# Radio-controlled trainer aeroplane

**Who and why**
- First-time pilots at club fields and parks, taught by a parent or instructor. They land hard, run off mown strips and hit things nose first.
- The product is a four-channel, fixed-wing electric trainer on wheels, sold without a transmitter.

**Volume, cost and maker**
- 20,000 a year.
- Factory cost: 60 dollars at most, with motor, radio receiver and battery.
- We mould foam and plastics for hobby models. Our foam weighs 150 g a litre and fills no wall under 3 mm. We have no composite lay-up labour.

**Flight**
- Span 1,100 mm; take-off mass 755 g with battery.
- 280 W at 11.1 V, and at least 10 minutes at a third of that power.
- Holds level flight at 10 m/s.
- Each wing half carries 15 N of lift, centred 250 mm from the middle.
- Roll and pitch surfaces move at least 15 degrees each way, rudder and ground steering at least 20. The surfaces hold full throw at 20 m/s.

**Ground**
- Survives level landings at 1.5 m/s of sink, with nothing bent.
- A rut may push back on any axle with 10 N.
- A slow nose-first bump must not reach the propeller.

**Use**
- Comes apart by hand for the car; no piece over 900 mm.
- Battery changed without tools.
- Dry days, 0 to 40 °C, sun, dust and grass clippings.

**Must fit**
- Three-cell packs with XT60 plugs.
- 2.4 GHz receivers with three-pin plugs at 2.54 mm pitch.

---

## What the numbers ask for

At 755 g the plane weighs 7.4 N, so 15 N on each wing half is a 4 g pull. A mean chord of 168 mm over the span gives 0.185 m². At 10 m/s that needs a lift coefficient of 7.4 / (61 × 0.185) = 0.66, which leaves room for a heavier plane.

Full power is 280 / 11.1 = 25 A. A third of it is 8.4 A. Using 80% of the charge, a 1,300 mAh pack lasts 7.4 minutes and a 2,200 mAh pack 12.6, so the 171 g pack of 2,200 mAh it is.

## Choices that set the layout

| Question | Taken | Alternative | Why it loses |
|---|---|---|---|
| Propeller | Pusher behind the wing | On the nose | Takes the first hit |
| Foam | Ribbed shells | Solid | A solid wing is about 168 × 21 × 0.7 × 1,100 mm = 2.7 litres, or 0.41 kg |
| Wing | Two panels on a joiner | One piece | 1,100 mm against the 900 mm limit |
| Tail servos | Under the hatch, long rods | In the tail | Two 9 g servos at x = 720 need about 37 g in the nose to balance them |
| Nose steering | Shares the rudder servo | Its own servo | Costs a fifth servo |
| Hinges | Tape on both sides | Moulded web | A flexing web is far under 3 mm |

## A propeller above the boom

The 146 mm propeller turns about 390 mm behind the nose, and its tips pass about 10 mm over the boom. The high thrust line pushes the nose down under power. Tilting the shaft 3° brings that line about 8 mm nearer the centre of gravity, but some trim change remains.

The 2,200 rpm/V motor would run at 24,400 rpm unloaded; I expect 19,000 with the propeller. It drives directly on two ball bearings and is rated at 0.1 N m, about what 25 A gives. Its plate unscrews aft from a frame glued into the foam.

## Heavy foam, light tail

Fuselage walls are nominally 3.2 to 3.4 mm, with bulkheads only where something bears. Wing roofs are about 3.3 mm, and 4 mm along the crest, closed below by 2 mm sheet, which die cutting can supply and moulding can't.

The balance point lies near x = 251, measured from just ahead of the nose. A gram in the rudder, at x = 768, needs (768 − 251) / (251 − 24) = 2.3 g at the nose weight. Hence an 8 mm rudder, a 5.5 mm tailplane and pockets in the fin. A steel bar of 14 × 21 mm still goes into the nose: 3.2 cm³, 25 g. It also dowels the shells together.

## Carrying 15 N to the root

The root moment is 15 × 250 = 3,750 N mm. The joiner, a 7075-T6 tube of 7 × 0.8 mm, has a section modulus of 21.7 mm³, so it sees 173 MPa against a yield near 500. It sits in carbon tubes of 8 × 7.1 mm, glued on the right and free to slide out on the left. Where the joiner ends, 65 mm out, a tube sees 15 × 185 / 19.1 = 145 MPa, where roll-wrapped carbon bears about 400. Bought tubes and strips avoid lay-up. Three nylon M4 thumb screws hold the wing.

## Throws and torque

A 9 g servo gives 0.16 N m at its peak; I count on half. The full dynamic pressure at 20 m/s, 245 Pa over a whole surface, is a severe case:

| Surface | Arm : horn, mm | Needed, N m | Available, N m |
|---|---|---|---|
| Each aileron | 12 : 21 | 0.08 | 0.14 |
| Elevator | 9 : 18 | 0.12 | 0.16 |
| Rudder | 9 : 15 | 0.04 | 0.13 |

The ratios turn 37 to 45° of servo into 20° at ailerons and elevator, and 25° at rudder and nose wheel. The elevator's 1 mm rod pushes with 7 N. Its guide tube is held at beams up to 95 mm apart, and in the skin 98 mm beyond the last one. Over that length the bare wire would buckle at about 10 N.

## Legs that act as springs

The main legs are 7075-T6 strip, 22 × 2.5 mm at the root. A landing at 1.5 m/s puts about 0.5 J into each, which loads it with 47 N and stresses it to about 275 MPa. Softer 6061-T6, with a yield near 275 MPa, would have no margin. A strip of 1.6 mm would spring back too, but it would give by 42 mm, and the tail would drop 125 mm and strike, having only 94.

Each leg's moment, about 47 × 150 = 7,050 N mm, crosses to the other leg through the gear plate. Its five ribs hold the stress to about 75 MPa, where moist PA6-GF30 bears about 100; two ribs would see about 165. The M3 axle bolts see about 385 MPa, which class 8.8 bears.

The nose leg is 3 mm spring wire. A 10 N rut load gives 10 × 54 / 2.65 = 204 MPa, against a yield above 1,000, where it enters its bearing, which is bedded in a solid foam chin.

## Current, heat and wires

The pack can give 44 A and the controller 30 A. There is no fuse, because one that opened would take the radio with it. The controller's heat sink reaches through the belly into the airstream. I count on a loss of 2% of 280 W, about 6 W. Six fins, 18 mm high, show 13 mm below the belly: 12 × 32 × 13 = 5,000 mm², which shed about 0.3 W/K at 10 m/s, so the sink runs 20 K above the air. Fins of 8 mm would show only 3 mm, and the sink would pass 90 °C against the foam. As a guard, the controller is set to throttle back at 80 °C. Air also enters at the canopy scoop.

Motor and battery leads have slack, so that their plugs mate outside the openings. Aileron leads run in the wing and share one channel through a Y lead.

## What each piece is made of

| Pieces | Material | Process and what it asks |
|---|---|---|
| Shells, wings, tail, canopy, tyres | Foam | Moulded; draft, edges of 3.2 mm; groove for the tail spar cut afterwards |
| Wing skins | Foam sheet | Die cut; one die for both sides |
| Horns and backplates, hubs and their caps, nose block, steering arm, straps, boom rings | PA6 | Injection moulded; thin walls, draft |
| Propeller, motor mount and plate, gear plate | PA6-GF30 | Injection moulded |
| Bolt seats, nut plates, servo tray | ABS | Injection moulded |
| Rod hoods | ASA | Injection moulded |
| Battery tray | Plywood | Laser cut |
| Speed controller | FR4 | Circuit board; flat back for the heat sink |
| Main legs; joiner | Aluminium 7075-T6 | Stamped; bent tube |
| Heat sink | Aluminium 6063-T6 | Sawn extrusion |
| Nose leg; rods; elevator yoke | Spring steel; stainless 301; stainless 304 | Wire forming |
| Nose weight; collars | Steel S235; 11SMnPb30 | Sawn; turned |

Motor, servos, receiver, pack, carbon, clevises, magnets and screws are bought.

## Building and servicing it

Trays, gear plate, nose gear, controller and motor frame go into the right shell, and the left shell closes over them. Motor, legs and wheels follow. The long rods are threaded from the tail, then tailplane and rudder go on. Wing, propeller and pack come last. The canopy lifts off by hand to reach the pack, the two tail servos and their rod screws.

## Check against the brief

- **Span 1,100 mm:** met, 1,099 mm.
- **Mass 755 g:** missed. I estimate 889 g, to be weighed. The dense foam is the main cause. Walls near 3 mm can't shed the 134 / 150 = 0.89 litres too much, so I ask the buyer: accept 889 g, or mould a lighter foam?
- **280 W at 11.1 V:** met on ratings; motor 300 W, controller 30 A. Whether the throttle-back at 80 °C leaves it whole on a 40 °C day is to be tested.
- **10 minutes:** met, 12.6 by charge.
- **Level at 10 m/s:** met by calculation, even at 889 g, with a lift coefficient of 0.77; such a wing stalls near 1.1.
- **15 N a wing half:** joiner and spar have margin; the glued panel is to be tested. At 889 g this is a 3.4 g pull.
- **Throws:** met, 20° and 25°.
- **Holding at 20 m/s:** servo torque suffices, but the 1.6 mm wire that drives the left elevator could twist 3 to 4° in that severe case. That leaves 20 − 4 = 16° against the 15° asked, before the thin foam itself twists, so holding isn't shown. Both twists are to be worked out and tested; if they pass 5° together, the wire must be thicker or the elevator stiffened.
- **1.5 m/s landing:** the main legs stay elastic by calculation, and give by at least 47 / 2.2 = 21 mm. If the nose wheel holds its height, the tail drops 21 × 698 / 234 = 63 mm of the 94 it has. Legs this stiff stop the plane at about 11 g, so the nose gear, the gear plate, the foam seats, the boom and the tail's ground clearance are to be drop tested.
- **10 N rut:** nose wire has margin; main gear and foam seats are to be tested.
- **Nose bump:** met by layout, the propeller being 390 mm behind the nose.
- **900 mm and hand dismantling:** met; the fuselage is 795 mm long.
- **Battery without tools:** met.
- **0 to 40 °C, sun and dust:** to be tested, first of all the controller at full power. By calculation its heat sink reaches 60 °C in flight on a 40 °C day, which spares the foam and a hand that brushes it. Standing still it has no airstream, so the instructions allow 30 seconds of full power on the ground, and only once the sink has cooled. They warm its 12 g by 6 × 30 / (12 × 0.9) = 17 K, to 57 °C on a 40 °C day. Straight after a flight the same run would end at 60 + 17 = 77 °C. That or a longer run could still burn a hand under the belly, since the throttle-back acts only at 80 °C, so the fins need an open guard.
- **Packs and receivers:** met, with an XT60 plug and three-pin plugs at 2.54 mm; the balance is set for a 171 g pack.
- **Cost:** not costed, so the 60 dollars aren't shown; the parts are to be priced at 20,000 a year. The shared steering servo, the Y lead, the single skin die and bought carbon serve it.

Trade-offs still open: the balance is estimated at 32% of mean chord, and the pack already lies within 1 mm of the solid nose, so it can't move forward to trim. If the first pieces balance further aft, the steel bar must grow. The nose wheel carries (310 − 251) / 234 = 25% of the weight, which asks for more elevator at take-off; whether 20° is enough under the high thrust line is to be worked out. A knock on that wheel reaches the rudder servo: 10 N at the tyre's edge gives 10 × 9.5 × 9 / 15 = 57 N mm, under the 80 I count on. If harder knocks in the drop tests strip its gears, the steering arm needs a spring. The groove for the tail spar leaves only 1.4 mm of foam above it, less than the 3 mm that the foam fills, so the groove is cut after moulding, one more step, and that strip is to be tried on the first pieces.

Open points, not yet in the model below:
- **Holds up its release:** the buyer's word on mass, and with it the choice of foam; the heat sink's guard; the elevator's stiffness; the cost.

design.py (build123d, millimetres) builds the pieces and their assembly, and ends with product, the parts list, where each made piece names the folder of its shop programs. Its other words: bodies: what moves as one, the first standing still; joins: how the copies of a body hold; joints: a tree, each at 0 in the pose drawn; loops: pins that close a linkage; rolls: how it runs on the floor; cables: drawn only; order: each copy with the way it comes from, and how far; show: about six seconds of the product at work; along: threaded on before the wire is fixed; bends: pressed aside as the other moves; in_place: wound, tied or threaded where it sits; yearly: how many are made in a year; spec: the ratings, loads, sizes and flows of such a product; turn: leaves its place by turning; aside: pushed off its place meanwhile; drives: what moves each axis; balances: it walks, flies, swims or balances. Part 1 of 3:

FILE: design.py
import functools
import math

from build123d import *

# Foam pusher trainer. x runs aft from the nose, y to the right wing, z up from the floor.

# ---- Fuselage
# x, keel z, bilge y, chine y, chine z, chine round, shoulder y, shoulder z, eave y, top z, crown
POD = [
    (5, 133, 1.5, 2.5, 135, 1, 2.2, 136.4, 1.6, 137.5, 0.4),
    (5.5, 125, 6, 10, 134, 4, 9, 140, 7, 145, 2),
    (12, 115, 12, 21, 132, 8, 19, 147, 14, 157, 3),
    (28, 105, 19, 32, 128, 12, 29, 153, 22, 172, 5),
    (54, 95, 26, 41, 123, 14, 37, 158, 29, 189, 7),
    (90, 88, 30, 47, 117, 14, 43, 158, 36, 208, 8),
    (135, 83, 32, 50, 114, 12, 46, 153, 42, 227, 9),
    (180, 81, 32, 51, 114, 9, 46, 146, 45, 239, 8),
    (225, 81, 31, 51, 116, 6, 43, 141, 43, 241, 5),
    (270, 84, 28, 49, 120, 4, 35, 140, 36, 241, 4),
    (310, 88, 24, 46, 123, 3, 26, 142, 27, 241, 4),
    (340, 92, 21, 42, 125, 3, 18, 144, 19, 241, 4),
    (358, 95, 19.5, 39, 126.5, 3, 13, 145, 13, 241, 4),
    (364, 96, 19, 38, 127, 3, 12, 145, 11, 236, 4),
    (367, 96.5, 18.75, 37.5, 127.25, 3, 12, 145, 10, 195, 4),
    (370, 97, 18.5, 37, 127.5, 3, 12, 145, 9, 158, 3),
    (376, 98, 18, 36, 128, 3, 12, 145, 8, 151, 1.5),
    (394, 101, 16.5, 33, 129.5, 3, 13, 144, 8, 148, 1),
    (440, 105, 13, 26, 131, 3, 14, 142, 8, 146, 1),
    (510, 106, 12, 23, 131, 3, 14, 141, 8, 145, 1),
    (580, 106, 12, 22, 131, 3, 14, 141, 8, 145, 1),
    (650, 103, 12, 23, 130, 3, 14, 140, 8, 144, 1),
    (710, 99, 12, 27, 129, 3, 15, 138, 8, 142, 1),
    (755, 95, 10, 26, 128, 3, 15, 136, 8, 139, 1),
    (776, 93, 8, 21, 128, 3, 13, 134, 7, 136, 1),
    (784, 100, 8, 18, 128, 2, 12, 133, 7, 135, 1),
    (800, 125, 8, 12, 128, 1, 9, 131, 6, 132, 0.5),
]
POD_WALL, BOOM_WALL, BOOM_FROM, ROOM_FROM, ROOM_TO = 3.4, 3.2, 250, 16, 782
PYLON_FROM, PYLON_TO, PYLON_WALL = 350, 380, 6  # the room ends this far ahead of the pylon's back
FOAM_DRAFT, GLUE_GAP, FILM_GAP, SEAM = 1, 0.1, 0.03, 0.3
SEAT_PLAY, LEAD_IN, LEDGE_T = 0.4, 0.8, 4  # of a plate's seat in the foam
WEIGHT_X, WEIGHT_Z, WEIGHT_D, WEIGHT_L = 24, 123, 14, 21  # steel bar that sets the balance and dowels the shells
HATCH = [(18, 188), (47, 160, 10), (170, 166, 14), (170, 226, 8), (178, 234), (178, 260), (18, 260)]
SCOOP_FROM, SCOOP_TO, SCOOP_FLOOR, SCOOP_LIP_Y, SCOOP_Y = (42, 181), (72, 185), 3.5, 6, 10
NOSE_LIP = [(26, 162), (36, 167.6), (36, 180), (26, 180)]  # the canopy's tongue hooks under it
TONGUE, TONGUE_Y = [(29, 159.5), (29, 163.3), (37, 167.8), (37, 174.5), (42, 179), (48, 180), (48, 162), (44, 159.5)], 6
LUG_X, LUG_Y, LUG_L, LUG_W, LUG_Z = 128, 37.5, 16, 4, 158  # canopy locating lugs
MAGNET_X, MAGNET_Z, MAGNET_D, MAGNET_T, MAGNET_TAB_T = 160, 220, 8, 2, 6
PEGS, PEG_D, PEG_L, PEG_BOSS = [(262, 90), (788, 122), (720, 307)], 5, 2.4, 12
WIRE_SLOT_Z, WIRE_SLOT_Y = (176, 204), 4.8
BELLY_VENT_L, BELLY_VENT_Y, AIR_WINDOW_Z = 22, 12, (93, 107)  # air outlet and way to the leg screws, and the window that feeds it
GUIDE_BEAMS, BEAM_T, BEAM_H = (218, 300, 385, 475, 570), 3.8, 9.5
KEEL_STRIP_X, SPINE_STRIP_X = (335, 720), (385, 625)  # carbon flanges inside the boom
RING_X, RING_Z, RING_W, RING_GAP, RING_RAKE = 562.5, 145, 9, 0.5, 20  # a pair of rings round the boom
BRACKET_X, BRACKET_W, BRACKET_FOOT, BAND_T = 714, 14, 116, 0.7  # straps from the boom up to the tailplane

# ---- Wing: its own frame lies on the flat underside, x = 0 on the trailing edge
HALF_SPAN, TIP_FROM, ROOT_CHORD, TIP_CHORD, ROOT_T, TIP_T = 550, 534, 187, 149, 21.5, 20.5
DIHEDRAL, INCIDENCE, EDGE_SWEEP = 2.5, 1, 1
WING = Pos(370, 0, 225.5) * Rot(DIHEDRAL, 0, 0) * Rot(0, INCIDENCE, 0) * Rot(0, 0, EDGE_SWEEP)
EDGE_T = 3.2
NOSE_Z, NOSE_L, AFT_L, AFT_ANGLE = 6, 8, 52, 10.5
TIP_ROWS = [(TIP_FROM, 0, 1), (541, 1.5, 0.9), (547, 6, 0.62), (HALF_SPAN, 13, 0.25)]  # y, nose set back, share of the thickness
SKIN_T, UPPER_T, CREST_T, LEDGE, SKIN_Y = 2, 3.3, 4, 3.2, (3.2, 537)  # the roof is thicker along its crest
SKIN_TAB_X, SKIN_TAB_Y = -22, (26, 148)  # inboard of the aileron the skin reaches further aft
WING_RIBS, RIB_T = (115, 230, 345), 3.6
STRINGER_X, STRINGER_Y = -89, (7, 536)  # a carbon strip on edge, which backs the skin
SLEEVE_X, SLEEVE_Y, SLEEVE_D, SLEEVE_BORE = -140, (6, 348), 8, 7.1  # the joiner's sleeve runs on as the spar
JOINER_D, JOINER_WALL, JOINER_REACH, JOINER_BEND = 7, 0.8, 65, 60
LEAD_X, LEAD_Y, LEAD_HOLE, LEAD_WAY_X = -100, 19, 9, -109  # hole and way are wide enough to draw a plug through
AILERON_Y, AILERON_CHORD, AILERON_THROW, AILERON_HORN_Y, AILERON_HORN_R, FLAP_GAP = (152, 515), 42, 20, 327, 21, 1
STRIP_X, STRIP_Y, STRIP_W, STRIP_T = 13.5, (221, 472), 3, 0.5
HOLLOW_X, HOLLOW_YS, HOLLOW_L, HOLLOW_ROOF, FILM_W, FILM_L = (10.5, 34), (237, 423), 162, 3.5, 30, 168  # pockets under the aileron, closed by film
BOLTS = [(208, 31, 249.2), (208, -31, 249.2), (308, 0, 242.6)]  # under the heads
BOLT_D, BOLT_L, BOLT_HEAD_D, BOLT_HEAD_H = 4, 25, 8, 7
SEAT_D, SEAT_T, SEAT_NECK, SEAT_L, SEAT_BORE = 11, 1.8, 7, 9, 4.4
NUT_TOPS, NUT_H, NUT_BOSS, NUT_PLATE_L, NUT_PLATE_T, INSERT_D, INSERT_L, INSERT_EXIT = (229.3, 226.3), 7, 9.5, 16, 1.5, 5, 6, 4.4
DECK_FRONT, DECK_REAR, DECK_Z = 222, 296, 222  # the opening under the wing lies between

# ---- Tail
FIN_T, FIN_FOOT, FIN_SWEEP, FIN_NOSE, RUDDER_X = 12, (652, 146), 14, 22, 745
RUDDER_T, FIN_TAPER_X = 8, 726  # the fin tapers to a thin rudder, to keep the tail light
FIN_FLARE = [(132, 22, 14), (140, 11, 11), (146, 4, 8), (152, 1, 6.5), (161, 0, 6)]  # z, nose drawn forward, half thickness
FIN_CAP = [(310, 0, 6), (313, 0.8, 5.3), (315, 2.5, 3.8), (316, 5, 1.8)]
FIN_POCKETS, FIN_POCKET_NOSE, FIN_POCKET_Y = [(128, 162), (187, 245), (248.5, 310)], 10, 4
RUDDER_FOOT, RUDDER_TOP, RUDDER_THROW, RUDDER_HORN_Z, RUDDER_HORN_R = [(0, 142), (53, 134)], [(0, 315), (37, 310)], 25, 181, 15
RUDDER_TAPE_Z, RUDDER_OUTER_TAPES = (143, 306), [(157, 165), (174, 306)]
TAIL_Z, TAIL_ROOT_X, TAIL_TIP_X, TAIL_Y, TAIL_NOSE, TAIL_SLOT_X, ELEVATOR_X = 170, 667, 700, 217, 18, 701, 738
TAIL_T = 5.5
TAIL_SPAR_X, TAIL_SPAR_L, TAIL_SPAR_D, TAIL_SPAR_BORE = 707, 360, 4, 3  # lies ahead of the tail's centre of lift
ELEVATOR_CHORD, ELEVATOR_ROOT_Y, ELEVATOR_CUT_Y, ELEVATOR_THROW, ELEVATOR_UP = 50, 8, 38, 20, 15
ELEVATOR_HORN_Y, ELEVATOR_HORN_R = 31, 18
YOKE_D, YOKE_X, YOKE_Z, YOKE_Y, YOKE_L, YOKE_BEND, YOKE_ROOM = 1.6, 3.4, -4, 25, 14, 3, 1.5  # wire that ties the elevator halves
EXIT_X, EXIT_L, EXIT_H, EXIT_PROUD, EXIT_SLOPE, EXIT_WALL = 713, 24, 12, 6.5, 9, 1
HINGE_GAP, TAPE_W, TAPE_T = 0.6, 15, 0.05

# ---- Horns and pushrods
HORN_T, HORN_BASE_T, HORN_BASE_W, HORN_EYE, HORN_HOLE, TAB_T, TAB_W, TAB_PITCH = 2.4, 1.6, 9, 5, 1.6, 2.4, 4.6, 5.4
BACKPLATE_L, BACKPLATE_W, BACKPLATE_T = 11, 7.5, 1.4
ROD_D, ROD_SPARE, ROD_CURVE, ROD_KNEE = 1, 7, 70, 10
CLEVIS_L, CLEVIS_GRIP, CLEVIS_FORK, CLEVIS_W, CLEVIS_CHEEK, CLEVIS_PIN, CLEVIS_PLAY = 13, 7, 7, 3.4, 0.9, 1.5, 0.15
GUIDE_D, GUIDE_BORE, GUIDE_FROM = 2, 1.3, 214

# ---- Servos: 9 g class, 22.5 x 12 case, lug holes 28 apart, 4.8 spline
SERVO_L, SERVO_W, SERVO_H, SERVO_SHIFT, SERVO_LUG_L, SERVO_LUG_Z, SERVO_LUG_T, SERVO_HOLES = 22.5, 12, 22.5, 5.35, 32, 16, 2, 28
SERVO_NECK_Z, SPLINE_D, SPLINE_Z, ARM_T, ROD_LIFT = 26.5, 4.8, 29.5, 1.5, 2.5
WING_ARM_R, POD_ARM_R = 12, 9
POD_SERVO_X, POD_SERVO_Y, POD_SERVO_Z = 140, 22, 94  # under the hatch
WING_SERVO_X, WING_SERVO_Z = -108, 6.3

# ---- Trays and what lies on them
PLY_T, BATTERY_TRAY_Z = 2, 130
BATTERY_TRAY, BATTERY_LEDGES = [(40, 21), (52, 26), (64, 26), (84, 38), (100, 41), (116, 41)], [(56, 21), (108, 37.5)]  # x, half width
SERVO_TRAY, SERVO_LEDGE_Y, LEAD_NOTCH_L, LEAD_NOTCH_W = [(115, 37), (154, 37)], 33, 26, 14
SERVO_TRAY_T, SERVO_BOSS_D, SERVO_BOSS_H, SERVO_RIB_L, SERVO_RIB_H, MOULDED_RIB_T = 1.5, 4.8, 8.5, 62, 5, 1.2
TAPPING_D, TAPPING_L, TAPPING_PILOT, TAPPING_HOLE = 2.2, 9.5, 1.7, 2.4
BATTERY_X, BATTERY_L, BATTERY_W, BATTERY_H = 27, 105, 34, 25
STRAP_X, STRAP_W, STRAP_T = 104, 14, 0.8
GRIP_XS, GRIP_L, GRIP_W, GRIP_T = (54, STRAP_X), 22, 28, 1.5  # hook-and-loop pads under the pack
ESC, ESC_L, ESC_W, ESC_T, ESC_R = Pos(122, 0, 92) * Rot(0, 5, 0), 62, 30, 1.6, 2
PAD_X, PAD_L, PAD_W, PAD_T = -14, 18, 28, 2
SINK_X, SINK_L, SINK_W, SINK_T, SINK_FINS, SINK_FIN_H, SINK_PITCH, SINK_R = 15, 32, 32, 1, 6, 18, 5, 0.4  # its fins reach through the belly into the slipstream
THERMAL_XS, THERMAL_L, INSULATOR_L = (8, 25.4), 11, 6  # a pad under each row of switches, and film under the motor wires' joints between them
RECEIVER_X, RECEIVER_Y, RECEIVER_L, RECEIVER_W, RECEIVER_H, AERIAL_L = 95, 28, 34, 18, 9, 31
PLUG_L, PLUG_W, PLUG_H, PLUG_PITCH, PLUG_SUNK, PLUG_PIN = 7.8, 2.5, 14, 2.54, 6, 0.8  # 3 pins at 2.54
BRACE_X, BRACE_L, BRACE_Z = 280, 8, (178, 186)  # a beam across the pylon, under the opening
Y_SOCKET_Y, Y_SOCKET_W, Y_SOCKET_H = 18, 10.5, 9
XT60_X, XT60_PITCH = 84, 7.2
ESC_SUPPLY, ESC_RADIO, ESC_PHASES = [(-27.5, -10.5), (-27.5, -4)], (-28, 7.5), [(16.7, y) for y in (-9.5, 0, 9.5)]  # pads: plus and minus, throttle lead, motor
POWER_WIRE, PHASE_WIRE, RADIO_WIRE, ESC_WIRE_HOLES, ESC_RADIO_PITCH = 3.2, 3, 1.1, (2.5, 2.15), 4.2  # 14, 16 and 26 AWG
BULLET_X, BULLET_PITCH, BULLET_D, BULLET_L = 283, 5.6, 4.8, 14

# ---- Motor and propeller: z of the motor's frame is the shaft, from the mount's face aft
THRUST_ANGLE = 3
MOTOR = Pos(368, 0, 230) * Rot(0, 90 - THRUST_ANGLE, 0)
BOX_L, BOX_W, BOX_UP, BOX_DOWN, BOX_R, BOX_BACK = 34, 42, 18.5, 21, 4, 1
AIR_SLOT_Y, AIR_SLOT_Z = 10, (238.5, 243.5)
MOUNT_H, MOUNT_W, MOUNT_R, MOUNT_L, MOUNT_WALL, MOUNT_CORNER, PLATE_T, PLATE_INSET = 28, 32, 3.5, 11, 1.5, 6, 2, 0.4
PLATE_SCREWS = [(x * (MOUNT_H / 2 - MOUNT_R), y * (MOUNT_W / 2 - MOUNT_R)) for x in (1, -1) for y in (1, -1)]  # the motor comes off aft with its plate
MOTOR_HOLES = [(r * math.cos(math.radians(a)), r * math.sin(math.radians(a))) for r, a in ((8, 45), (9.5, 135), (8, 225), (9.5, 315))]  # M3 on the 16 x 19 cross
MOTOR_D, MOTOR_L, MOTOR_BASE_T, STATOR_D, STATOR_Z, SHAFT_D, NOSE_D, NOSE_THREAD_L = 27.7, 24, 4, 22, (8, 18), 3, 5, 16
PROP_D, PROP_PITCH, PROP_BLADES, PROP_TURN, PROP_HUB_D, PROP_HUB_H, PROP_BORE = 146, 100, 3, -16, 12, 8, 5.05
BLADE = [(4.6, 5, 2.6), (12, 7.5, 2.5), (22, 10.5, 2.2), (36, 12.5, 1.9), (52, 11.5, 1.6), (65, 8.5, 1.3), (PROP_D / 2, 4, 1.1)]  # radius, width, thickness
BLADE_Z, BLADE_EDGE, BLADE_STEEPEST = 4.2, 0.9, 34

# ---- Landing gear
TYRE_D, TYRE_W, TYRE_R, HUB_D, HUB_BARREL, HUB_WALL, SLEEVE_OD, HUB_BORE, HUB_IN = 72, 19, 5, 30, 22, 0.9, 5.6, 3.2, 10.7
WHEEL_PLAY, AXLE_D, AXLE_L = 0.2, 3, 30
GEAR_X, TRACK, CAMBER, AXLE_Z = 310, 338, 3, 36.2
LEG_T, LEG_Z, LEG_ROOT_W, LEG_TIP_W, LEG_FROM, LEG_BEND_Y, LEG_KNEE, LEG_BEND_R = 2.5, 112, 22, 13, 0.5, 44, 22, 16
LEG_ROOT_R, LEG_SCREWS, LEG_HOLE = 1.5, [(-5.5, 7.5), (5.5, 7.5)], 3.2
GEAR_PLATE_L, GEAR_PLATE_W, GEAR_PLATE_T, GEAR_BOSS_D, GEAR_BOSS_H, GEAR_RAIL_T, GEAR_RAIL_H = 34, 68, 1.2, 6, 8, 1.4, 2.5
NOSE_X, NOSE_WIRE, NOSE_BEND, NOSE_SIDE, NOSE_KNEES, NOSE_AXLE_END = 76, 3, 6, -19, (73, 81), 15.5
BLOCK_Z, BLOCK_PLATE_Z, BLOCK_W, BLOCK_T, BLOCK_FOOT_L, BLOCK_D, BLOCK_BORE = (89.8, 122.5), (102, 120), 40, 1.8, 20, 6.5, 3.2
COLLAR_D, COLLAR_L, COLLAR_BORE, COLLAR_CHAMFER = 9.5, 5, 3.1, 0.3
STEER_R, STEER_HUB_D, STEER_H, STEER_EAR, STEER_SLIT, STEER_SCREW_Y, STEER_FLAT = RUDDER_HORN_R, 7.5, 6, 6, 1, 6, 1.1


def sin(degrees):
    return math.sin(math.radians(degrees))


def cos(degrees):
    return math.cos(math.radians(degrees))


def tan(degrees):
    return math.tan(math.radians(degrees))


def spot(place, x=0, y=0, z=0):
    return (place * Pos(x, y, z)).position


def way(place, x=0, y=0, z=0):
    return spot(place, x, y, z) - spot(place)


def flipped(v):
    return Vector(v.X, -v.Y, v.Z)


def opposite(place):
    """The same place on the left side."""
    return Location(Plane(flipped(spot(place)), flipped(way(place, x=1)), flipped(way(place, z=1))))


def both(place):
    return [place, opposite(place)]


def linked(arm, eye):
    """A rod's frame on the tip of a servo arm: z along the servo's shaft, x toward the horn's eye."""
    start, up = spot(arm), way(arm, z=1)
    return Location(Plane(start, (eye - start) - up * (eye - start).dot(up), up))


def aimed(eye, pin, rod):
    """A clevis's frame in a horn's eye: z along its pin, x away from the rod."""
    return Location(Plane(eye, eye - rod, pin))


# ---- Places worked out from the sizes
HINGE_Z = EDGE_T + AILERON_CHORD * tan(AFT_ANGLE)
AILERON = WING * Pos(-AILERON_CHORD, 0, HINGE_Z) * Rot(0, AFT_ANGLE, 0)  # a flap's frame: y on the hinge, z out of the taped face
AILERON_BELLY = WING * Pos(-AILERON_CHORD, 0, 0)
SLEEVE_Z = SKIN_T + (SLEEVE_D + GLUE_GAP) / 2
JOINER_END, JOINER_WAY = spot(WING, SLEEVE_X, JOINER_REACH, SLEEVE_Z), way(WING, y=1)
JOINER = [flipped(JOINER_END), JOINER_END - JOINER_WAY * (JOINER_END.Y / JOINER_WAY.Y), JOINER_END]
ELEVATOR_WEDGE = math.degrees(math.atan((TAIL_T - EDGE_T) / 2 / ELEVATOR_CHORD))
ELEVATOR = Pos(ELEVATOR_X, 0, TAIL_Z + TAIL_T / 2) * Rot(0, ELEVATOR_WEDGE - ELEVATOR_UP, 0)
RUDDER_CHORD = RUDDER_FOOT[1][0] + (RUDDER_TOP[1][0] - RUDDER_FOOT[1][0]) * (RUDDER_HORN_Z - RUDDER_FOOT[1][1]) / (RUDDER_TOP[1][1] - RUDDER_FOOT[1][1])
RUDDER_WEDGE = math.degrees(math.atan((RUDDER_T - EDGE_T) / 2 / RUDDER_CHORD))
FIN_WEDGE = math.degrees(math.atan((FIN_T - RUDDER_T) / 2 / (RUDDER_X - FIN_TAPER_X)))
RUDDER_HINGE = Pos(RUDDER_X, -RUDDER_T / 2, 0) * Rot(90, 0, 0)
RUDDER = RUDDER_HINGE * Rot(0, RUDDER_WEDGE, 0)
AILERON_HORN, ELEVATOR_HORN, RUDDER_HORN = AILERON * Pos(0, AILERON_HORN_Y), ELEVATOR * Pos(0, ELEVATOR_HORN_Y), RUDDER * Pos(0, RUDDER_HORN_Z) * Rot(180, 0, 0)
RUDDER_TAB_L = RUDDER_T - STRIP_X * 2 * tan(RUDDER_WEDGE)  # the rudder's thickness under its horn
RUDDER_BACK = RUDDER_HORN * Pos(STRIP_X, 0, RUDDER_TAB_L) * Rot(0, 2 * RUDDER_WEDGE, 0) * Pos(-GLUE_GAP / 2, 0)
AILERON_EYE, ELEVATOR_EYE, RUDDER_EYE = (spot(horn, reach * sin(angle), 0, -reach * cos(angle)) for horn, reach, angle in (
    (AILERON_HORN, AILERON_HORN_R, AFT_ANGLE), (ELEVATOR_HORN, ELEVATOR_HORN_R, ELEVATOR_WEDGE), (RUDDER_HORN, RUDDER_HORN_R, -RUDDER_WEDGE)))
EXIT_Z = TAIL_Z + (TAIL_T + EXIT_H) / 2
ROD_H = SPLINE_Z + ARM_T + ROD_LIFT
ROD_Z = POD_SERVO_Z + ROD_H
STEER_EYE = Vector(NOSE_X, -STEER_R, ROD_Z)
STEER_TOP = STEER_EYE.Z + HORN_T / 2
ELEVATOR_SERVO_TURN = math.degrees(math.asin(ELEVATOR_HORN_R * sin(ELEVATOR_UP) / POD_ARM_R))
WING_SERVO = WING * Location(Plane((WING_SERVO_X, AILERON_HORN_Y - ROD_H, WING_SERVO_Z), (-1, 0, 0), (0, 1, 0)))
ELEVATOR_SERVO, RUDDER_SERVO = both(Pos(POD_SERVO_X, POD_SERVO_Y, POD_SERVO_Z) * Rot(0, 0, 180))
WING_ARM, ELEVATOR_ARM, RUDDER_ARM = WING_SERVO * Rot(0, 0, -90), ELEVATOR_SERVO * Rot(0, 0, 90 + ELEVATOR_SERVO_TURN), RUDDER_SERVO * Rot(0, 0, -90)
ELEVATOR_TURNS = [Vector(650, 5, ROD_Z), Vector(720, ELEVATOR_HORN_Y, 149)]
RUDDER_TURNS = [Vector(585, -4, ROD_Z), Vector(653, -1.5, 137), Vector(697, 4, RUDDER_HORN_Z)]
AILERON_LINK, STEER_LINK = linked(WING_ARM * Pos(WING_ARM_R, 0, ROD_H), AILERON_EYE), linked(RUDDER_ARM * Pos(-POD_ARM_R, 0, ROD_H), STEER_EYE)
ELEVATOR_LINK, RUDDER_LINK = (linked(arm * Pos(POD_ARM_R, 0, ROD_H), turns[0]) for arm, turns in ((ELEVATOR_ARM, ELEVATOR_TURNS), (RUDDER_ARM, RUDDER_TURNS)))
AILERON_CLEVIS, STEER_CLEVIS = aimed(AILERON_EYE, way(AILERON, y=1), spot(AILERON_LINK)), aimed(STEER_EYE, (0, 0, 1), spot(STEER_LINK))
ELEVATOR_CLEVIS, RUDDER_CLEVIS = aimed(ELEVATOR_EYE, (0, 1, 0), ELEVATOR_TURNS[-1]), aimed(RUDDER_EYE, (0, 0, 1), RUDDER_TURNS[-1])
ELEVATOR_RUN = [spot(ELEVATOR_LINK, -ROD_SPARE), *ELEVATOR_TURNS, spot(ELEVATOR_CLEVIS, CLEVIS_GRIP - CLEVIS_L)]
RUDDER_RUN = [spot(RUDDER_LINK, -ROD_SPARE), *RUDDER_TURNS, spot(RUDDER_CLEVIS, CLEVIS_GRIP - CLEVIS_L)]
ELEVATOR_EXIT, RUDDER_EXIT = (668, 698), (EXIT_X - EXIT_L / 2 + 2, EXIT_X + EXIT_L / 2 - 7)  # x where each guide tube passes the skin
SERVO_TRAY_TOP = POD_SERVO_Z + SERVO_LUG_Z
SERVO_TRAY_Z = SERVO_TRAY_TOP - SERVO_TRAY_T
AXLE = Pos(GEAR_X, TRACK / 2, AXLE_Z) * Rot(CAMBER - 90, 0, 0)
NOSE_AXLE = Pos(NOSE_X, 0, TYRE_D / 2) * Rot(-90, 0, 0)
M3_NUT_H, M2_NUT_H, M2_NUT_W, M2_HOLE = 2.4, 1.6, 4, 2.2
LEG_FACE = -HUB_IN - WHEEL_PLAY - M3_NUT_H
LEG_LINE = [Vector(0, LEG_FROM, LEG_Z), Vector(0, LEG_BEND_Y, LEG_Z), *(spot(AXLE, 0, y, LEG_FACE - LEG_T / 2) - Vector(GEAR_X, 0, 0) for y in (-LEG_KNEE, LEG_TIP_W / 2))]
LEG_TAPER = (LEG_BEND_Y + 3, LEG_LINE[2].Y - 6)  # y between which the leg narrows
NOSE_LEG = [Vector(0, 0, STEER_TOP), Vector(0, 0, NOSE_KNEES[1]), Vector(0, NOSE_SIDE, NOSE_KNEES[0]), Vector(0, NOSE_SIDE, TYRE_D / 2), Vector(0, NOSE_AXLE_END, TYRE_D / 2)]
YOKE = [Vector(YOKE_X + x, y, YOKE_Z) for x, y in ((YOKE_L, -YOKE_Y), (0, -YOKE_Y), (0, YOKE_Y), (YOKE_L, YOKE_Y))]
TAB_XS = (STRIP_X - TAB_PITCH / 2, STRIP_X + TAB_PITCH / 2)
BATTERY_TRAY_TOP = BATTERY_TRAY_Z + PLY_T
BATTERY_Z = BATTERY_TRAY_TOP + GRIP_T
XT60_Z = BATTERY_Z + BATTERY_H + 4
BULLETS = [(BULLET_X, k * BULLET_PITCH, BRACE_Z[1] + BULLET_D / 2) for k in (-1, 0, 1)]
SERVO_MIDDLE = POD_SERVO_X - SERVO_SHIFT
SERVO_SCREWS = [(SERVO_MIDDLE + x * SERVO_HOLES / 2, y * POD_SERVO_Y) for y in (1, -1) for x in (-1, 1)]
RECEIVER_PORTS = [(RECEIVER_X + RECEIVER_L / 2 - 4 - k * PLUG_PITCH, RECEIVER_Y, BATTERY_TRAY_TOP + RECEIVER_H - PLUG_SUNK) for k in range(4)]
Y_PORTS = [(BRACE_X + k * PLUG_PITCH / 2, Y_SOCKET_Y, BRACE_Z[1] + Y_SOCKET_H - PLUG_SUNK) for k in (-1, 1)]
LOW, HIGH = (Align.CENTER, Align.CENTER, Align.MIN), (Align.CENTER, Align.CENTER, Align.MAX)


# ---- Plain bodies
def slab(x0, x1, y0, y1, z0, z1):
    return Solid.make_box(x1 - x0, y1 - y0, z1 - z0, Plane((x0, y0, z0)))


def bar(start, end, d):
    run = Vector(end) - Vector(start)
    return Solid.make_cylinder(d / 2, run.length, Plane(start, z_dir=run))


def pilot(depth):
    """A cored hole for a tapping screw, from z = 0 down."""
    return Solid.make_cone(TAPPING_PILOT / 2, TAPPING_PILOT / 2 + depth * tan(0.6), depth, Plane((0, 0, 0), z_dir=(0, 0, -1)))


def outline(corners):
    """A face in the XY plane through (x, y) or (x, y, corner radius)."""
    with BuildSketch() as sketch:
        Polygon(*(c[:2] for c in corners), align=None)
        for corner in (c for c in corners if len(c) > 2):
            fillet(sketch.vertices().sort_by_distance((*corner[:2], 0))[0], corner[2])
    return sketch.face()


def upright(corners, z0, z1):
    return Solid.extrude(Pos(0, 0, z0) * outline(corners), (0, 0, z1 - z0))


def across(corners, y0, y1):
    """A side profile (x, z) drawn out from y0 to y1."""
    return Solid.extrude(Pos(0, y0, 0) * Rot(90, 0, 0) * outline(corners), (0, y1 - y0, 0))


def frame(x0, x1, z0, z1, y0=-1, y1=56):
    """A rib of a fuselage shell: it thickens by the draft from y0 toward the wall."""
    ends = [(y0, 0), (y1, (y1 - y0) * tan(FOAM_DRAFT))]
    return Solid.make_loft([Wire.make_polygon([(x0 - g, y, z0 - g), (x1 + g, y, z0 - g), (x1 + g, y, z1 + g), (x0 - g, y, z1 + g)]) for y, g in ends], True)


def mouth(x0, x1, z0, z1, y=0):
    """The flare that leads a plate into its seat, from y outward."""
    ends = [(y - 1, LEAD_IN * 1.25), (y + 5, -LEAD_IN / 4)]
    return Solid.make_loft([Wire.make_polygon([(x0 - g, at, z0 - g), (x1 + g, at, z0 - g), (x1 + g, at, z1 + g), (x0 - g, at, z1 + g)]) for at, g in ends], True)


def seat(x0, x1, z0, z1, y1):
    """A slot from the parting face for a plate's edge, with room for glue and a flared mouth."""
    x0, x1, z0 = x0 - SEAT_PLAY, x1 + SEAT_PLAY, z0 - GLUE_GAP
    return [slab(x0, x1, -1, y1 + GLUE_GAP, z0, z1), mouth(x0, x1, z0, z1)]


def lining(line, normal, away_from, t, steps=48):
    """The section of a thin strap that is glued along a line; both lie in a plane with this normal."""
    places = [(line @ (k / steps), (line % (k / steps)).cross(normal)) for k in range(steps + 1)]
    middle, out = places[steps // 2]
    hand = math.copysign(1, out.dot(middle - Vector(away_from)))
    near, far = (Edge.make_spline([at + out * hand * d for at, out in places]) for d in (FILM_GAP, FILM_GAP + t))
    return Wire([near, Edge.make_line(near @ 1, far @ 1), far, Edge.make_line(far @ 0, near @ 0)])


def bent(points, radii):
    """The centre line through points, rounded at each corner."""
    edges, last = [], points[0]
    for before, corner, after, radius in zip(points, points[1:], points[2:], radii):
        back, ahead = (before - corner).normalized(), (after - corner).normalized()
        reach = radius / tan(back.get_angle(ahead) / 2)
        edges += [Edge.make_line(last, corner + back * reach), Edge.make_tangent_arc(corner + back * reach, -back, corner + ahead * reach)]
        last = corner + ahead * reach
    return Wire([*edges, Edge.make_line(last, points[-1])])


def swept(points, radii, d, bore=0):
    path = bent(points, radii)
    with BuildPart() as stock:
        with BuildSketch(Plane(points[0], z_dir=points[1] - points[0])):
            Circle(d / 2)
            if bore:
                Circle(bore / 2, mode=Mode.SUBTRACT)
        sweep(path=path)
    return stock.part


def stretch(points, x0, x1):
    """The part of a run of points that lies between x0 and x1."""
    at = lambda x: next(a + (b - a) * ((x - a.X) / (b.X - a.X)) for a, b in zip(points, points[1:]) if a.X <= x <= b.X)
    return [at(x0), *(p for p in points if x0 < p.X < x1), at(x1)]


def channel(points, width, depth):
    """A groove from the parting face, along the side view of a run."""
    line = bent([Vector(p.X, p.Z, 0) for p in points], [ROD_CURVE] * len(points))
    with BuildSketch() as sketch:
        if len(points) > 2:
            SlotArc(line, width)
        else:
            SlotCenterPoint(line @ 0.5, line @ 1, width)
    return Solid.extrude(Pos(0, -1, 0) * Rot(90, 0, 0) * sketch.face(), (0, depth + 1, 0))


# ---- Fuselage
def faired(rows, per=2):
    """Rows on the cubic spline that the given rows steer."""
    rows = [[2 * a - b for a, b in zip(rows[0], rows[1])], *rows, [2 * a - b for a, b in zip(rows[-1], rows[-2])]]
    shares = [((1 - t) ** 3, 3 * t**3 - 6 * t * t + 4, -3 * t**3 + 3 * t * t + 3 * t + 1, t**3) for t in (k / per for k in range(per))]
    return [[sum(w * v for w, v in zip(share, column)) / 6 for column in zip(*rows[k:k + 4])] for k in range(len(rows) - 3) for share in shares] + [rows[-2]]


def pod_frame(x, keel, bilge, chine, chine_z, chine_round, shoulder, shoulder_z, eave, top, crown):
    """The points that steer a half section, from the keel to the top."""
    eave_z = top - crown
    return [Vector(x, y, z) for y, z in [(0, keel), (bilge, keel), (chine, chine_z - chine_round), (chine, chine_z + chine_round), (shoulder, shoulder_z),
            ((3 * shoulder + eave) / 4, (3 * shoulder_z + eave_z) / 4), (eave, eave_z), (eave * 0.75, top), (0, top)]]


def pod_loft(frames):
    knots = [0, 0, 0, 0, 1, 2, 3, 4, 5, 6, 6, 6, 6]
    return Solid.make_loft([Wire([Edge.make_bspline(points, knots, 3), Edge.make_line(points[-1], points[0])]) for points in frames])


@functools.cache
def pod():
    """The right half of pod, pylon and boom."""
    return pod_loft([pod_frame(*row) for row in faired(POD, 3)])


@functools.cache
def pod_room():
    """The room inside it: each section one wall further in."""
    frames, rooms = [pod_frame(*row) for row in POD], []
    for before, points, after in zip(frames[1:], frames[2:], frames[3:]):
        x, ring, room = points[0].X, [flipped(points[1]), *points, flipped(points[-2])], []
        pylon = PYLON_FROM < x < PYLON_TO
        for k, point in enumerate(points):
            along = (ring[k + 2] - point).normalized() + (point - ring[k]).normalized()
            inward, run = Vector(0, -along.Z, along.Y).normalized(), after[k] - before[k]
            depth = (POD_WALL if x < BOOM_FROM else BOOM_WALL) * min(math.hypot(1, run.dot(inward) / run.X), 1.15 if pylon else 1.7) * (2 / along.length) ** 1.5
            room += [x - PYLON_WALL * pylon, (point + inward * depth).Y, (point + inward * depth).Z]
        rooms.append(room)
    return pod_loft([[Vector(row[k:k + 3]) for k in range(0, len(row), 3)] for row in faired(rooms, 3) if ROOM_FROM <= row[0] <= ROOM_TO])


def fin_nose(z):
    return FIN_FOOT[0] + (z - FIN_FOOT[1]) * tan(FIN_SWEEP)


@functools.cache
def fin():
    """The right half of the fin, with its flare into the boom and its rounded top."""
    def section(z, shift, half):
        x, end = fin_nose(z) + shift, RUDDER_X - HINGE_GAP
        corners = [(x + FIN_NOSE, half, z), (FIN_TAPER_X, half, z), (end, half * (1 - (end - FIN_TAPER_X) * tan(FIN_WEDGE) * 2 / FIN_T), z), (end, 0, z), (x, 0, z)]
        return Wire([Edge.make_bezier((x, 0, z), (x, half * 0.75, z), (x + FIN_NOSE * 0.4, half, z), corners[0]), *(Edge.make_line(a, b) for a, b in zip(corners, corners[1:]))])
    flare, cap = [section(z, -forward, half) for z, forward, half in FIN_FLARE], [section(*row) for row in FIN_CAP]
    return Solid.make_loft(flare).fuse(Solid.make_loft([flare[-1], cap[0]], True), Solid.make_loft(cap))


def motor_box():
    with BuildPart() as box:
        with Locations(((BOX_DOWN - BOX_UP) / 2, 0, -BOX_BACK)):
            Box(BOX_UP + BOX_DOWN, BOX_W, BOX_L, align=HIGH)
        fillet(box.edges(), BOX_R)
        split(bisect_by=Plane.XZ, keep=Keep.BOTTOM)
    return MOTOR * box.solid()


def wing_seat():
    """What the wing's underside takes from the top of the pod."""
    x, y = -wing_chord(-8) - SEAM, -8
    corners = [(x, y, NOSE_Z), (x, y, 40), (20, y, 40), (20, y, 0), (x + NOSE_L, y, 0)]
    side = Wire([*(Edge.make_line(a, b) for a, b in zip(corners, corners[1:])), wing_chin(x, y, 1)])
    return WING * Solid.extrude(Face(side), (wing_chord(y) - wing_chord(60), 60 - y, 0))


def hatch(gap):
    side = outline(HATCH)
    side = Face(side.outer_wire().offset_2d(gap, Kind.INTERSECTION)) if gap else side
    return Solid.extrude(Pos(0, -60, 0) * Rot(90, 0, 0) * side, (0, 120, 0))


def magnet_tab():
    return slab(MAGNET_X - MAGNET_D, HATCH[4][0], 0, MAGNET_D, MAGNET_Z - MAGNET_TAB_T, MAGNET_Z)


def tray_outline(rows, gap=0):
    rows = [(rows[0][0] - gap, rows[0][1]), *rows[1:-1], (rows[-1][0] + gap, rows[-1][1])]
    return [(x, -y - gap) for x, y in rows] + [(x, y + gap) for x, y in rows[::-1]]


def shell_frames():
    """Bulkheads, decks and ledges that stay in the room of a shell"""
    gear = [GEAR_X + side * (GEAR_PLATE_L / 2 + 0.8) for side in (-1, 1)]
    return [
        frame(0, BATTERY_X - 2 * SEAM, 80, 180),  # solid nose, which the pack bears on
        frame(0, WEIGHT_X + WEIGHT_D / 2 + LEDGE_T, 80, BATTERY_Z - SEAM),
        frame(0, NOSE_X + BLOCK_FOOT_L / 2 + 3.6, 80, BLOCK_Z[1] - 1),  # solid chin, which beds the nose gear
        across(NOSE_LIP, -1, 56),
        ESC * slab(-ESC_L / 2 - 4, ESC_L / 2 + 4, -1, 56, -20, -PAD_T),  # floor under the speed controller
        *(frame(x - 6, x + 6, BATTERY_TRAY_Z - LEDGE_T, BATTERY_TRAY_TOP + LEDGE_T, y) for x, y in BATTERY_LEDGES),
        frame(SERVO_TRAY[0][0] + 3, SERVO_TRAY[1][0] - 3, SERVO_TRAY_Z - LEDGE_T, SERVO_TRAY_TOP + LEDGE_T, SERVO_LEDGE_Y),
        frame(LUG_X - LUG_L / 2, LUG_X + LUG_L / 2, LUG_Z - 2, 172, LUG_Y + LUG_W / 2 + SEAM),  # guides the canopy's lug
        *(frame(x - 3.5, x + 3.5, 80, LEG_Z + 6.5) for x in gear),  # main gear bulkheads
        frame(MAGNET_X - MAGNET_D - 2, 180, MAGNET_Z - MAGNET_TAB_T, 245, y1=MAGNET_D + 1),  # root of the magnet tab
        frame(HATCH[2][0] - 2, DECK_FRONT, DECK_Z + 2, 250),  # front deck
        frame(DECK_REAR, 380, DECK_Z, 250),  # rear deck
        frame(BRACE_X - BRACE_L / 2, BRACE_X + BRACE_L / 2, *BRACE_Z),  # braces the pylon; the plugs for motor and ailerons lie on it
        *(frame(x - NUT_PLATE_L / 2 - LEDGE_T, x + NUT_PLATE_L / 2 + LEDGE_T, top - NUT_H - LEDGE_T, 240) for (x, _, _), top in zip(BOLTS[1:], NUT_TOPS)),  # beams for the nut plates
        frame(spot(MOTOR).X - BOX_L - 2, 380, spot(MOTOR).Z - BOX_DOWN, 245),  # floor of the motor box
        *(frame(x - BEAM_T / 2, x + BEAM_T / 2, ROD_Z - BEAM_H / 2, ROD_Z + BEAM_H / 2) for x in GUIDE_BEAMS),
        *(bar((x, -1, z), (x, 56, z), PEG_BOSS) for x, z in PEGS[:1]),
    ]


def fin_pockets():
    """Their floors follow the fin's side, one wall further in"""
    room, boss, back = Pos(0, -BOOM_WALL, 0) * fin(), PEGS[2], RUDDER_X - HINGE_GAP - BOOM_WALL
    plans = [across([(fin_nose(z0) + FIN_POCKET_NOSE, z0, 4), (back, z0, 4), (back, z1, 4), (fin_nose(z1) + FIN_POCKET_NOSE, z1, 4)], -1, FIN_POCKET_Y) for z0, z1 in FIN_POCKETS]
    return [solid for plan in plans for solid in (room & plan).cut(bar((boss[0], -2, boss[1]), (boss[0], FIN_T, boss[1]), PEG_BOSS + 1)).solids()]


def shell_pockets():
    """Seats and ways that open on the parting face of both shells."""
    g, motor, plate, foot, fins = GLUE_GAP, spot(MOTOR), LEG_Z + LEG_T / 2, BLOCK_PLATE_Z[0], (SINK_FINS - 1) * SINK_PITCH + SINK_T
    pockets = [
        bar((WEIGHT_X, -1, WEIGHT_Z), (WEIGHT_X, WEIGHT_L / 2 + g, WEIGHT_Z), WEIGHT_D + g),
        Solid.make_cone(WEIGHT_D / 2 + LEAD_IN, WEIGHT_D / 2 - LEAD_IN, 4, Plane((WEIGHT_X, -0.5, WEIGHT_Z), z_dir=(0, 1, 0))),
        bar((NOSE_X, 0, 80), (NOSE_X, 0, BLOCK_Z[1] + 2), BLOCK_D + 2 * g),
        slab(NOSE_X - BLOCK_T / 2 - g, NOSE_X + BLOCK_T / 2 + g, -1, BLOCK_W / 2 + g, foot, BLOCK_Z[1]),
        *seat(NOSE_X - BLOCK_FOOT_L / 2, NOSE_X + BLOCK_FOOT_L / 2, foot, foot + BLOCK_T, BLOCK_W / 2),
        ESC * slab(SINK_X - SINK_L / 2 - g, SINK_X + SINK_L / 2 + g, -1, fins / 2 + SEAM, -20, 0),  # window for the heat sink's fins
        *(upright(tray_outline(rows, g), z, z + t + g) for rows, z, t in ((BATTERY_TRAY, BATTERY_TRAY_Z, PLY_T), (SERVO_TRAY, SERVO_TRAY_Z, SERVO_TRAY_T))),
        *(mouth(x - 8, x + 8, BATTERY_TRAY_Z, BATTERY_TRAY_TOP + g, y) for x, y in BATTERY_LEDGES),
        mouth(SERVO_TRAY[0][0], SERVO_TRAY[1][0], SERVO_TRAY_Z, SERVO_TRAY_TOP + g, SERVO_LEDGE_Y - 1),
        *seat(GEAR_X - GEAR_PLATE_L / 2, GEAR_X + GEAR_PLATE_L / 2, plate, plate + GEAR_PLATE_T, GEAR_PLATE_W / 2),
        slab(GEAR_X - LEG_ROOT_W / 2 - SEAM, GEAR_X + LEG_ROOT_W / 2 + SEAM, -1, 56, LEG_Z - LEG_T / 2 - SEAM, plate + SEAM),
        slab(GEAR_X - BELLY_VENT_L / 2, GEAR_X + BELLY_VENT_L / 2, -1, BELLY_VENT_Y, 80, 100),
        frame(GEAR_X - GEAR_PLATE_L, GEAR_X, *AIR_WINDOW_Z, y1=BELLY_VENT_Y),
        bar((MAGNET_X, 0, MAGNET_Z - MAGNET_T), (MAGNET_X, 0, MAGNET_Z + 1), MAGNET_D + g),
        MOTOR * Pos(0, 0, -MOUNT_L) * mount_cup(g, MOUNT_L + 2),
        MOTOR * slab(-13.5, 12, -1, 14.5, 4 - BOX_L, 1 - MOUNT_L),  # air room ahead of the mount
        across([(motor.X - BOX_L - 5, AIR_SLOT_Z[0], 1.5), (motor.X - 20, AIR_SLOT_Z[0]), (motor.X - 20, AIR_SLOT_Z[1] - 1.5), (motor.X - BOX_L - 5, AIR_SLOT_Z[1])], -1, AIR_SLOT_Y),
        across([(PYLON_FROM, WIRE_SLOT_Z[0]), (PYLON_TO, WIRE_SLOT_Z[0]), (PYLON_TO, WIRE_SLOT_Z[1]), (PYLON_FROM, WIRE_SLOT_Z[1])], -1, WIRE_SLOT_Y),
        channel(RUDDER_RUN[1:], 5.5, FIN_T / 2 - BOOM_WALL - g).split(Plane.YZ.offset(EXIT_X + 2), Keep.BOTTOM),
        slab(TAIL_SLOT_X, RUDDER_X + 1, -1, 20, TAIL_Z - TAIL_T / 2, TAIL_Z + TAIL_T / 2 + g),
        slab(ELEVATOR_X - TAPE_W / 2 - SEAM, RUDDER_X + 1, -1, 20, TAIL_Z, TAIL_Z + TAIL_T / 2 + TAPE_T + SEAM),
        slab(ELEVATOR_X - HINGE_GAP, RUDDER_X + 1, -1, 20, TAIL_Z - TAIL_T / 2 - YOKE_ROOM, TAIL_Z),  # the yoke swings down into this
        *fin_pockets(),
        slab(BRACE_X - BRACE_L, BRACE_X + BRACE_L, -1, Y_SOCKET_Y + Y_SOCKET_W / 2 + 1, BRACE_Z[1], BRACE_Z[1] + 2),
        slab(BOLTS[2][0] - 2.5, BOLTS[2][0] + 2.5, -1, 2.5, 205, NUT_TOPS[1]),
    ]
    for (x, y, _), top in zip(BOLTS[1:], NUT_TOPS):
        pockets += [*seat(x - NUT_PLATE_L / 2, x + NUT_PLATE_L / 2, top - NUT_H, top - NUT_H + NUT_PLATE_T, nut_plate_width(y) / 2),
                    slab(x - NUT_BOSS / 2 - SEAT_PLAY, x + NUT_BOSS / 2 + SEAT_PLAY, -1, abs(y) + NUT_BOSS / 2 + g, top - NUT_H, top + 4)]
    return pockets


def guide_seats(run):
    """A slot in each beam, as deep as the guide tube lies from the parting face."""
    r = (GUIDE_D + GLUE_GAP) / 2
    return [slab(x - BEAM_T, x + BEAM_T, -1, abs(stretch(run, x - BEAM_T / 2, x)[0].Y) + r, ROD_Z - r, ROD_Z + r) for x in GUIDE_BEAMS]


def guide_exit(rod, x0, x1):
    """A slot through the fin's skin, under the hood, that follows a guide tube's bend; the tube's end is glued into it"""
    bend = (bent(*rod) & slab(x0, x1, -FIN_T, FIN_T, ROD_Z, 2 * ROD_Z)).edge()
    with BuildSketch() as sketch:
        SlotArc(Edge.make_three_point_arc(*((at.X, at.Z) for at in bend.positions([0, 0.5, 1]))), GUIDE_D + GLUE_GAP)
    return Solid.extrude(Pos(0, -1, 0) * Rot(90, 0, 0) * sketch.face(), (0, FIN_T, 0))


@functools.cache
def shell_outside():
    """The right half as the mould's cavity forms it."""
    behind = slab(spot(MOTOR).X - BOX_L + 6, 400, -10, 70, 200, 280)
    with BuildPart() as outside:
        add(pod())
        add([hatch(SEAM), wing_seat() & behind], mode=Mode.SUBTRACT)
        add([motor_box(), fin(), magnet_tab()])
    return outside.solid()

@functools.cache
def shell_cores(side):
    """What the mould's core takes from it; side 1 is the right shell, -1 the left one before it is mirrored."""
    saddle = (wing_seat() & slab(150, spot(MOTOR).X - BOX_L + 6, -1, 56, 200, 255)) - motor_box()
    if side > 0:
        own = [channel(stretch(ELEVATOR_RUN, *ELEVATOR_EXIT), GUIDE_D + GLUE_GAP, 30), *guide_seats(ELEVATOR_RUN)]
    else:
        own = [guide_exit(RUDDER_ROD, *RUDDER_EXIT), *guide_seats(RUDDER_RUN), *shell_pegs(GLUE_GAP, 1)]
    return [*shell_room(), *saddle.solids(), *shell_pockets(), *own]


@functools.cache
def shell_room():
    return pod_room().cut(*shell_frames()).solids()


def shell_pegs(gap, side):
    return [Solid.make_cone(PEG_D / 2 + gap, PEG_D / 2 + gap - PEG_L * tan(12), PEG_L + 2 * gap, Plane((x, 0, z), z_dir=(0, side, 0))) for x, z in PEGS]


def make_right_shell():
    with BuildPart() as shell:
        add(shell_outside())
        add(shell_cores(1), mode=Mode.SUBTRACT)
        add(shell_pegs(0, -1))
    return shell.part


def make_left_shell():
    with BuildPart() as shell:
        add(shell_outside())
        add(shell_cores(-1), mode=Mode.SUBTRACT)
        mirror(about=Plane.XZ, mode=Mode.REPLACE)
    return shell.part


def make_nose_weight():
    with BuildPart() as weight:
        Cylinder(WEIGHT_D / 2, WEIGHT_L)
    return weight.part


def boom_strip(x0, x1, end):
    """A carbon strip along the seam inside the boom: end 0 lies on the keel, -1 under the top."""
    seam = (pod_room() & slab(x0, x1, -1, 56, 80, 200)).faces().sort_by(Axis.Y)[0]
    line = seam.edges().sort_by(Axis.Z)[end]
    section = lining(line, Vector(0, 1, 0), line.center() * 2 - seam.center(), STRIP_T)
    return Solid.extrude(Pos(0, -STRIP_W / 2, 0) * Face(section), (0, STRIP_W, 0))


def band(body, planes):
    """A thin strap that lies on the right side of body, between two planes."""
    sections = []
    for plane in planes:
        cut = (body & Face.make_rect(200, 200, plane)).face()
        skin = Wire([edge for edge in cut.edges() if edge.center().Y > 1 and edge.bounding_box().size.Z > 0.01])
        sections.append(lining(skin, plane.z_dir, cut.center(), BAND_T))
    return Solid.make_loft(sections, True)


@functools.cache
def make_right_boom_ring():
    with BuildPart() as ring:
        add(band(pod(), [Plane((RING_X + side * RING_W / 2, 0, RING_Z), z_dir=(cos(RING_RAKE), 0, sin(RING_RAKE))) for side in (-1, 1)]))
        split(bisect_by=Plane.XZ.offset(-GLUE_GAP / 2), keep=Keep.BOTTOM)
    return ring.part


def make_left_boom_ring():
    return other_hand(make_right_boom_ring())


@functools.cache
def make_right_tail_bracket():
    root = shell_outside() & slab(BRACKET_X - BRACKET_W, BRACKET_X + BRACKET_W, -1, 56, BRACKET_FOOT, TAIL_Z - TAIL_T / 2 - GLUE_GAP)
    with BuildPart() as bracket:
        add(band(root, [Plane((BRACKET_X + side * BRACKET_W / 2, 0, ROD_Z), z_dir=(1, 0, 0)) for side in (-1, 1)]))
    return bracket.part


def make_left_tail_bracket():
    return other_hand(make_right_tail_bracket())


def scoop(wall):
    """The canopy's air scoop, or with wall the trough that lines it."""
    (x0, z0), (x1, z1) = SCOOP_FROM, SCOOP_TO
    ends = [(x0 - wall, SCOOP_LIP_Y + wall, z0 - wall), (x1 + (0 if wall else 1), SCOOP_Y + wall, z1 - wall)]
    return Solid.make_loft([Wire.make_polygon([(x, -y, z), (x, y, z), (x, y + 1, 215), (x, -y - 1, 215)]) for x, y, z in ends], True)


def canopy_lugs():
    lugs = [slab(LUG_X - LUG_L / 2, LUG_X + LUG_L / 2, y - LUG_W / 2, y + LUG_W / 2, LUG_Z, 172) for y in (LUG_Y, -LUG_Y)]
    return [lug.chamfer(LEAD_IN, None, lug.edges().group_by(Axis.Z)[0]) for lug in lugs]


@functools.cache
def canopy_outside():
    half = pod() & hatch(0)
    return half.fuse(half.mirror(Plane.XZ)).solid()


@functools.cache
def canopy_room():
    half = pod_room() & slab(24, 186, -1, 60, 150, 260)
    pads = [slab(LUG_X - LUG_L / 2 - 2, LUG_X + LUG_L / 2 + 2, y - 9, y + 9, 140, 250) for y in (LUG_Y + 6, -LUG_Y - 6)]
    return half.fuse(half.mirror(Plane.XZ)).cut(scoop(SCOOP_FLOOR), *pads, Solid.make_cone(7.5, 8.5, 30, Plane((MAGNET_X, 0, MAGNET_Z)))).solid()


def canopy_magnet_seat():
    return bar((MAGNET_X, 0, MAGNET_Z - 1), (MAGNET_X, 0, MAGNET_Z + MAGNET_T), MAGNET_D + GLUE_GAP)


def make_canopy():
    with BuildPart() as canopy:
        add(canopy_outside())
        add([canopy_room(), canopy_magnet_seat()], mode=Mode.SUBTRACT)
        add(scoop(0), mode=Mode.SUBTRACT)
        add([across(TONGUE, -TONGUE_Y, TONGUE_Y), *canopy_lugs()])
    return canopy.part


# ---- Wing
def wing_chord(y):
    return ROOT_CHORD + (TIP_CHORD - ROOT_CHORD) * y / HALF_SPAN


def wing_chin(x, y, share):
    """The underside of the nose, from the flat up to the leading edge at x."""
    z = NOSE_Z * (1 - share)
    return Edge.make_bezier((x + NOSE_L, y, z * 0.8), (x + NOSE_L * 0.4, y, z * 0.8), (x, y, z + 2 * share), (x, y, NOSE_Z))


def aerofoil(y, back=0, share=1):
    """A flat-bottomed section whose last stretch is straight; share thins it about the height of its nose."""
    nose, t = back - wing_chord(y), ROOT_T + (TIP_T - ROOT_T) * y / HALF_SPAN
    crest, aft = nose * 0.68, lambda x: EDGE_T - x * tan(AFT_ANGLE)
    top = [(nose, NOSE_Z), (nose, (NOSE_Z + t) / 2), (nose * 0.856, t), (crest * 0.7 - AFT_L * 0.3, t + 0.5), (-AFT_L - 12, aft(-AFT_L - 12)), (-AFT_L, aft(-AFT_L))]
    top = [Vector(x, y, NOSE_Z + (z - NOSE_Z) * share) for x, z in top]
    chin = wing_chin(nose, y, share)
    corners = [top[-1], (0, y, EDGE_T), (0, y, 0), chin @ 0]
    return Wire([Edge.make_bspline(top, [0, 0, 0, 0, 1, 2, 3, 3, 3, 3], 3), *(Edge.make_line(a, b) for a, b in zip(corners, corners[1:])), chin])


def wing_blank():
    return Solid.make_loft([aerofoil(-5), aerofoil(TIP_FROM)], True)


def skin_outline(inset):
    """The lower skin's plan, inset all round; its root edge runs with the plane's centre line, and its rebate out through the hinge face."""
    root = lambda x: SKIN_Y[0] + inset - x * tan(EDGE_SWEEP)
    tip, back, front = SKIN_Y[1] - inset, -AILERON_CHORD - (HINGE_GAP + inset if inset else 0), lambda y: NOSE_L + 1 + inset - wing_chord(y)
    tab, y0, y1, nose = SKIN_TAB_X - inset, SKIN_TAB_Y[0] + inset, SKIN_TAB_Y[1] - inset, front(SKIN_Y[0])
    return [(front(root(nose)), root(nose), 3), (back, root(back), 3), (back, y0, 2), (tab, y0, 3), (tab, y1, 3), (back, y1, 2), (back, tip, 3), (front(tip), tip, 3)]


def in_wing(shape):
    """A body given in the plane's frame, in the right wing's."""
    return WING.inverse() * shape


@functools.cache
def wing_outside():
    with BuildPart() as outside:
        add([wing_blank(), Solid.make_loft([aerofoil(*row) for row in TIP_ROWS])])
        add([in_wing(slab(150, 400, -20, 0, 200, 280)), in_wing(slab(spot(MOTOR).X - BOX_L - 2, 400, -1, BOX_W / 2 + SEAM, 200, 280)),
             slab(-AILERON_CHORD - HINGE_GAP, 1, AILERON_Y[0] - FLAP_GAP, AILERON_Y[1] + FLAP_GAP, -1, 20)], mode=Mode.SUBTRACT)
        for x, y, z in BOLTS[::2]:
            add([in_wing(bar((x, y, z - SEAT_T), (x, y, z + 9), SEAT_D + 2 * GLUE_GAP)), in_wing(bar((x, y, z - SEAT_L - GLUE_GAP), (x, y, z), SEAT_NECK + 2 * GLUE_GAP)),
                 in_wing(bar((x, y, 215), (x, y, z), BOLT_D + 1))], mode=Mode.SUBTRACT)
    return outside.solid()


@functools.cache
def wing_cores():
    """Bays between the ribs and the spar's web, the skin's rebate, and the seats of sleeve, stringer, servo and lead"""
    servo, g, r = WING.inverse() * WING_SERVO, GLUE_GAP, (SLEEVE_D + GLUE_GAP) / 2
    ribs = [slab(-ROOT_CHORD, 0, y - RIB_T / 2, y + RIB_T / 2, -2, 30) for y in WING_RIBS]
    web = slab(SLEEVE_X - RIB_T / 2, SLEEVE_X + RIB_T / 2, 0, WING_RIBS[-1], -2, 30)
    pads = [servo * slab(SERVO_SHIFT - SERVO_LUG_L / 2 - RIB_T, SERVO_SHIFT + SERVO_LUG_L / 2 + RIB_T, -20, 20, -RIB_T - g, SERVO_H)]
    front, rear = (spot(WING.inverse() * Pos(at)) for at in BOLTS[::2])
    pads += [bar((at.X, at.Y, -2), (at.X, at.Y, 30), SEAT_D + 2 * RIB_T) for at in (front, rear)]
    pads.append(slab(front.X - 20, front.X, front.Y - SEAT_D / 2 - RIB_T, front.Y + SEAT_D / 2 + RIB_T, -2, 30))
    crest = Plane((0, 0, ROOT_T - CREST_T), z_dir=(0, (ROOT_T - TIP_T) / HALF_SPAN, 1))
    rooms = ((Pos(0, 0, -UPPER_T) * wing_blank()) & upright(skin_outline(LEDGE), SKIN_T / 2, 30).split(crest, Keep.BOTTOM)).cut(*ribs, web, *pads)
    return [*rooms.solids(), upright(skin_outline(0), -1, SKIN_T),
            across([(SLEEVE_X - r, -1), (SLEEVE_X + r, -1), (SLEEVE_X + r, SLEEVE_Z + r, r - g), (SLEEVE_X - r, SLEEVE_Z + r, r - g)], -1, SLEEVE_Y[1] + SEAM),
            slab(STRINGER_X - STRIP_T / 2 - SEAM, STRINGER_X + STRIP_T / 2 + SEAM, STRINGER_Y[0] - SEAM, STRINGER_Y[1] + SEAM, SKIN_T / 2, SKIN_T + STRIP_W + g),
            servo * slab(SERVO_SHIFT - SERVO_L / 2 - g, SERVO_SHIFT + SERVO_L / 2 + g, -10, SERVO_W / 2, -g, SERVO_H + 1),
            servo * slab(SERVO_SHIFT - SERVO_LUG_L / 2 - g, SERVO_SHIFT + SERVO_LUG_L / 2 + g, -10, SERVO_W / 2, SERVO_LUG_Z - g, SERVO_LUG_Z + SERVO_LUG_T + g),
            slab(LEAD_WAY_X - LEAD_HOLE / 2, LEAD_WAY_X + LEAD_HOLE / 2, LEAD_Y, spot(servo).Y + 1, -1, SKIN_T + 5)]


@functools.cache
def make_right_wing():
    with BuildPart() as wing:
        add(wing_outside())
        add(wing_cores(), mode=Mode.SUBTRACT)
    return wing.part


def other_hand(part):
    with BuildPart() as other:
        add(part)
        mirror(about=Plane.XZ, mode=Mode.REPLACE)
    return other.part


def make_left_wing():
    return other_hand(make_right_wing())
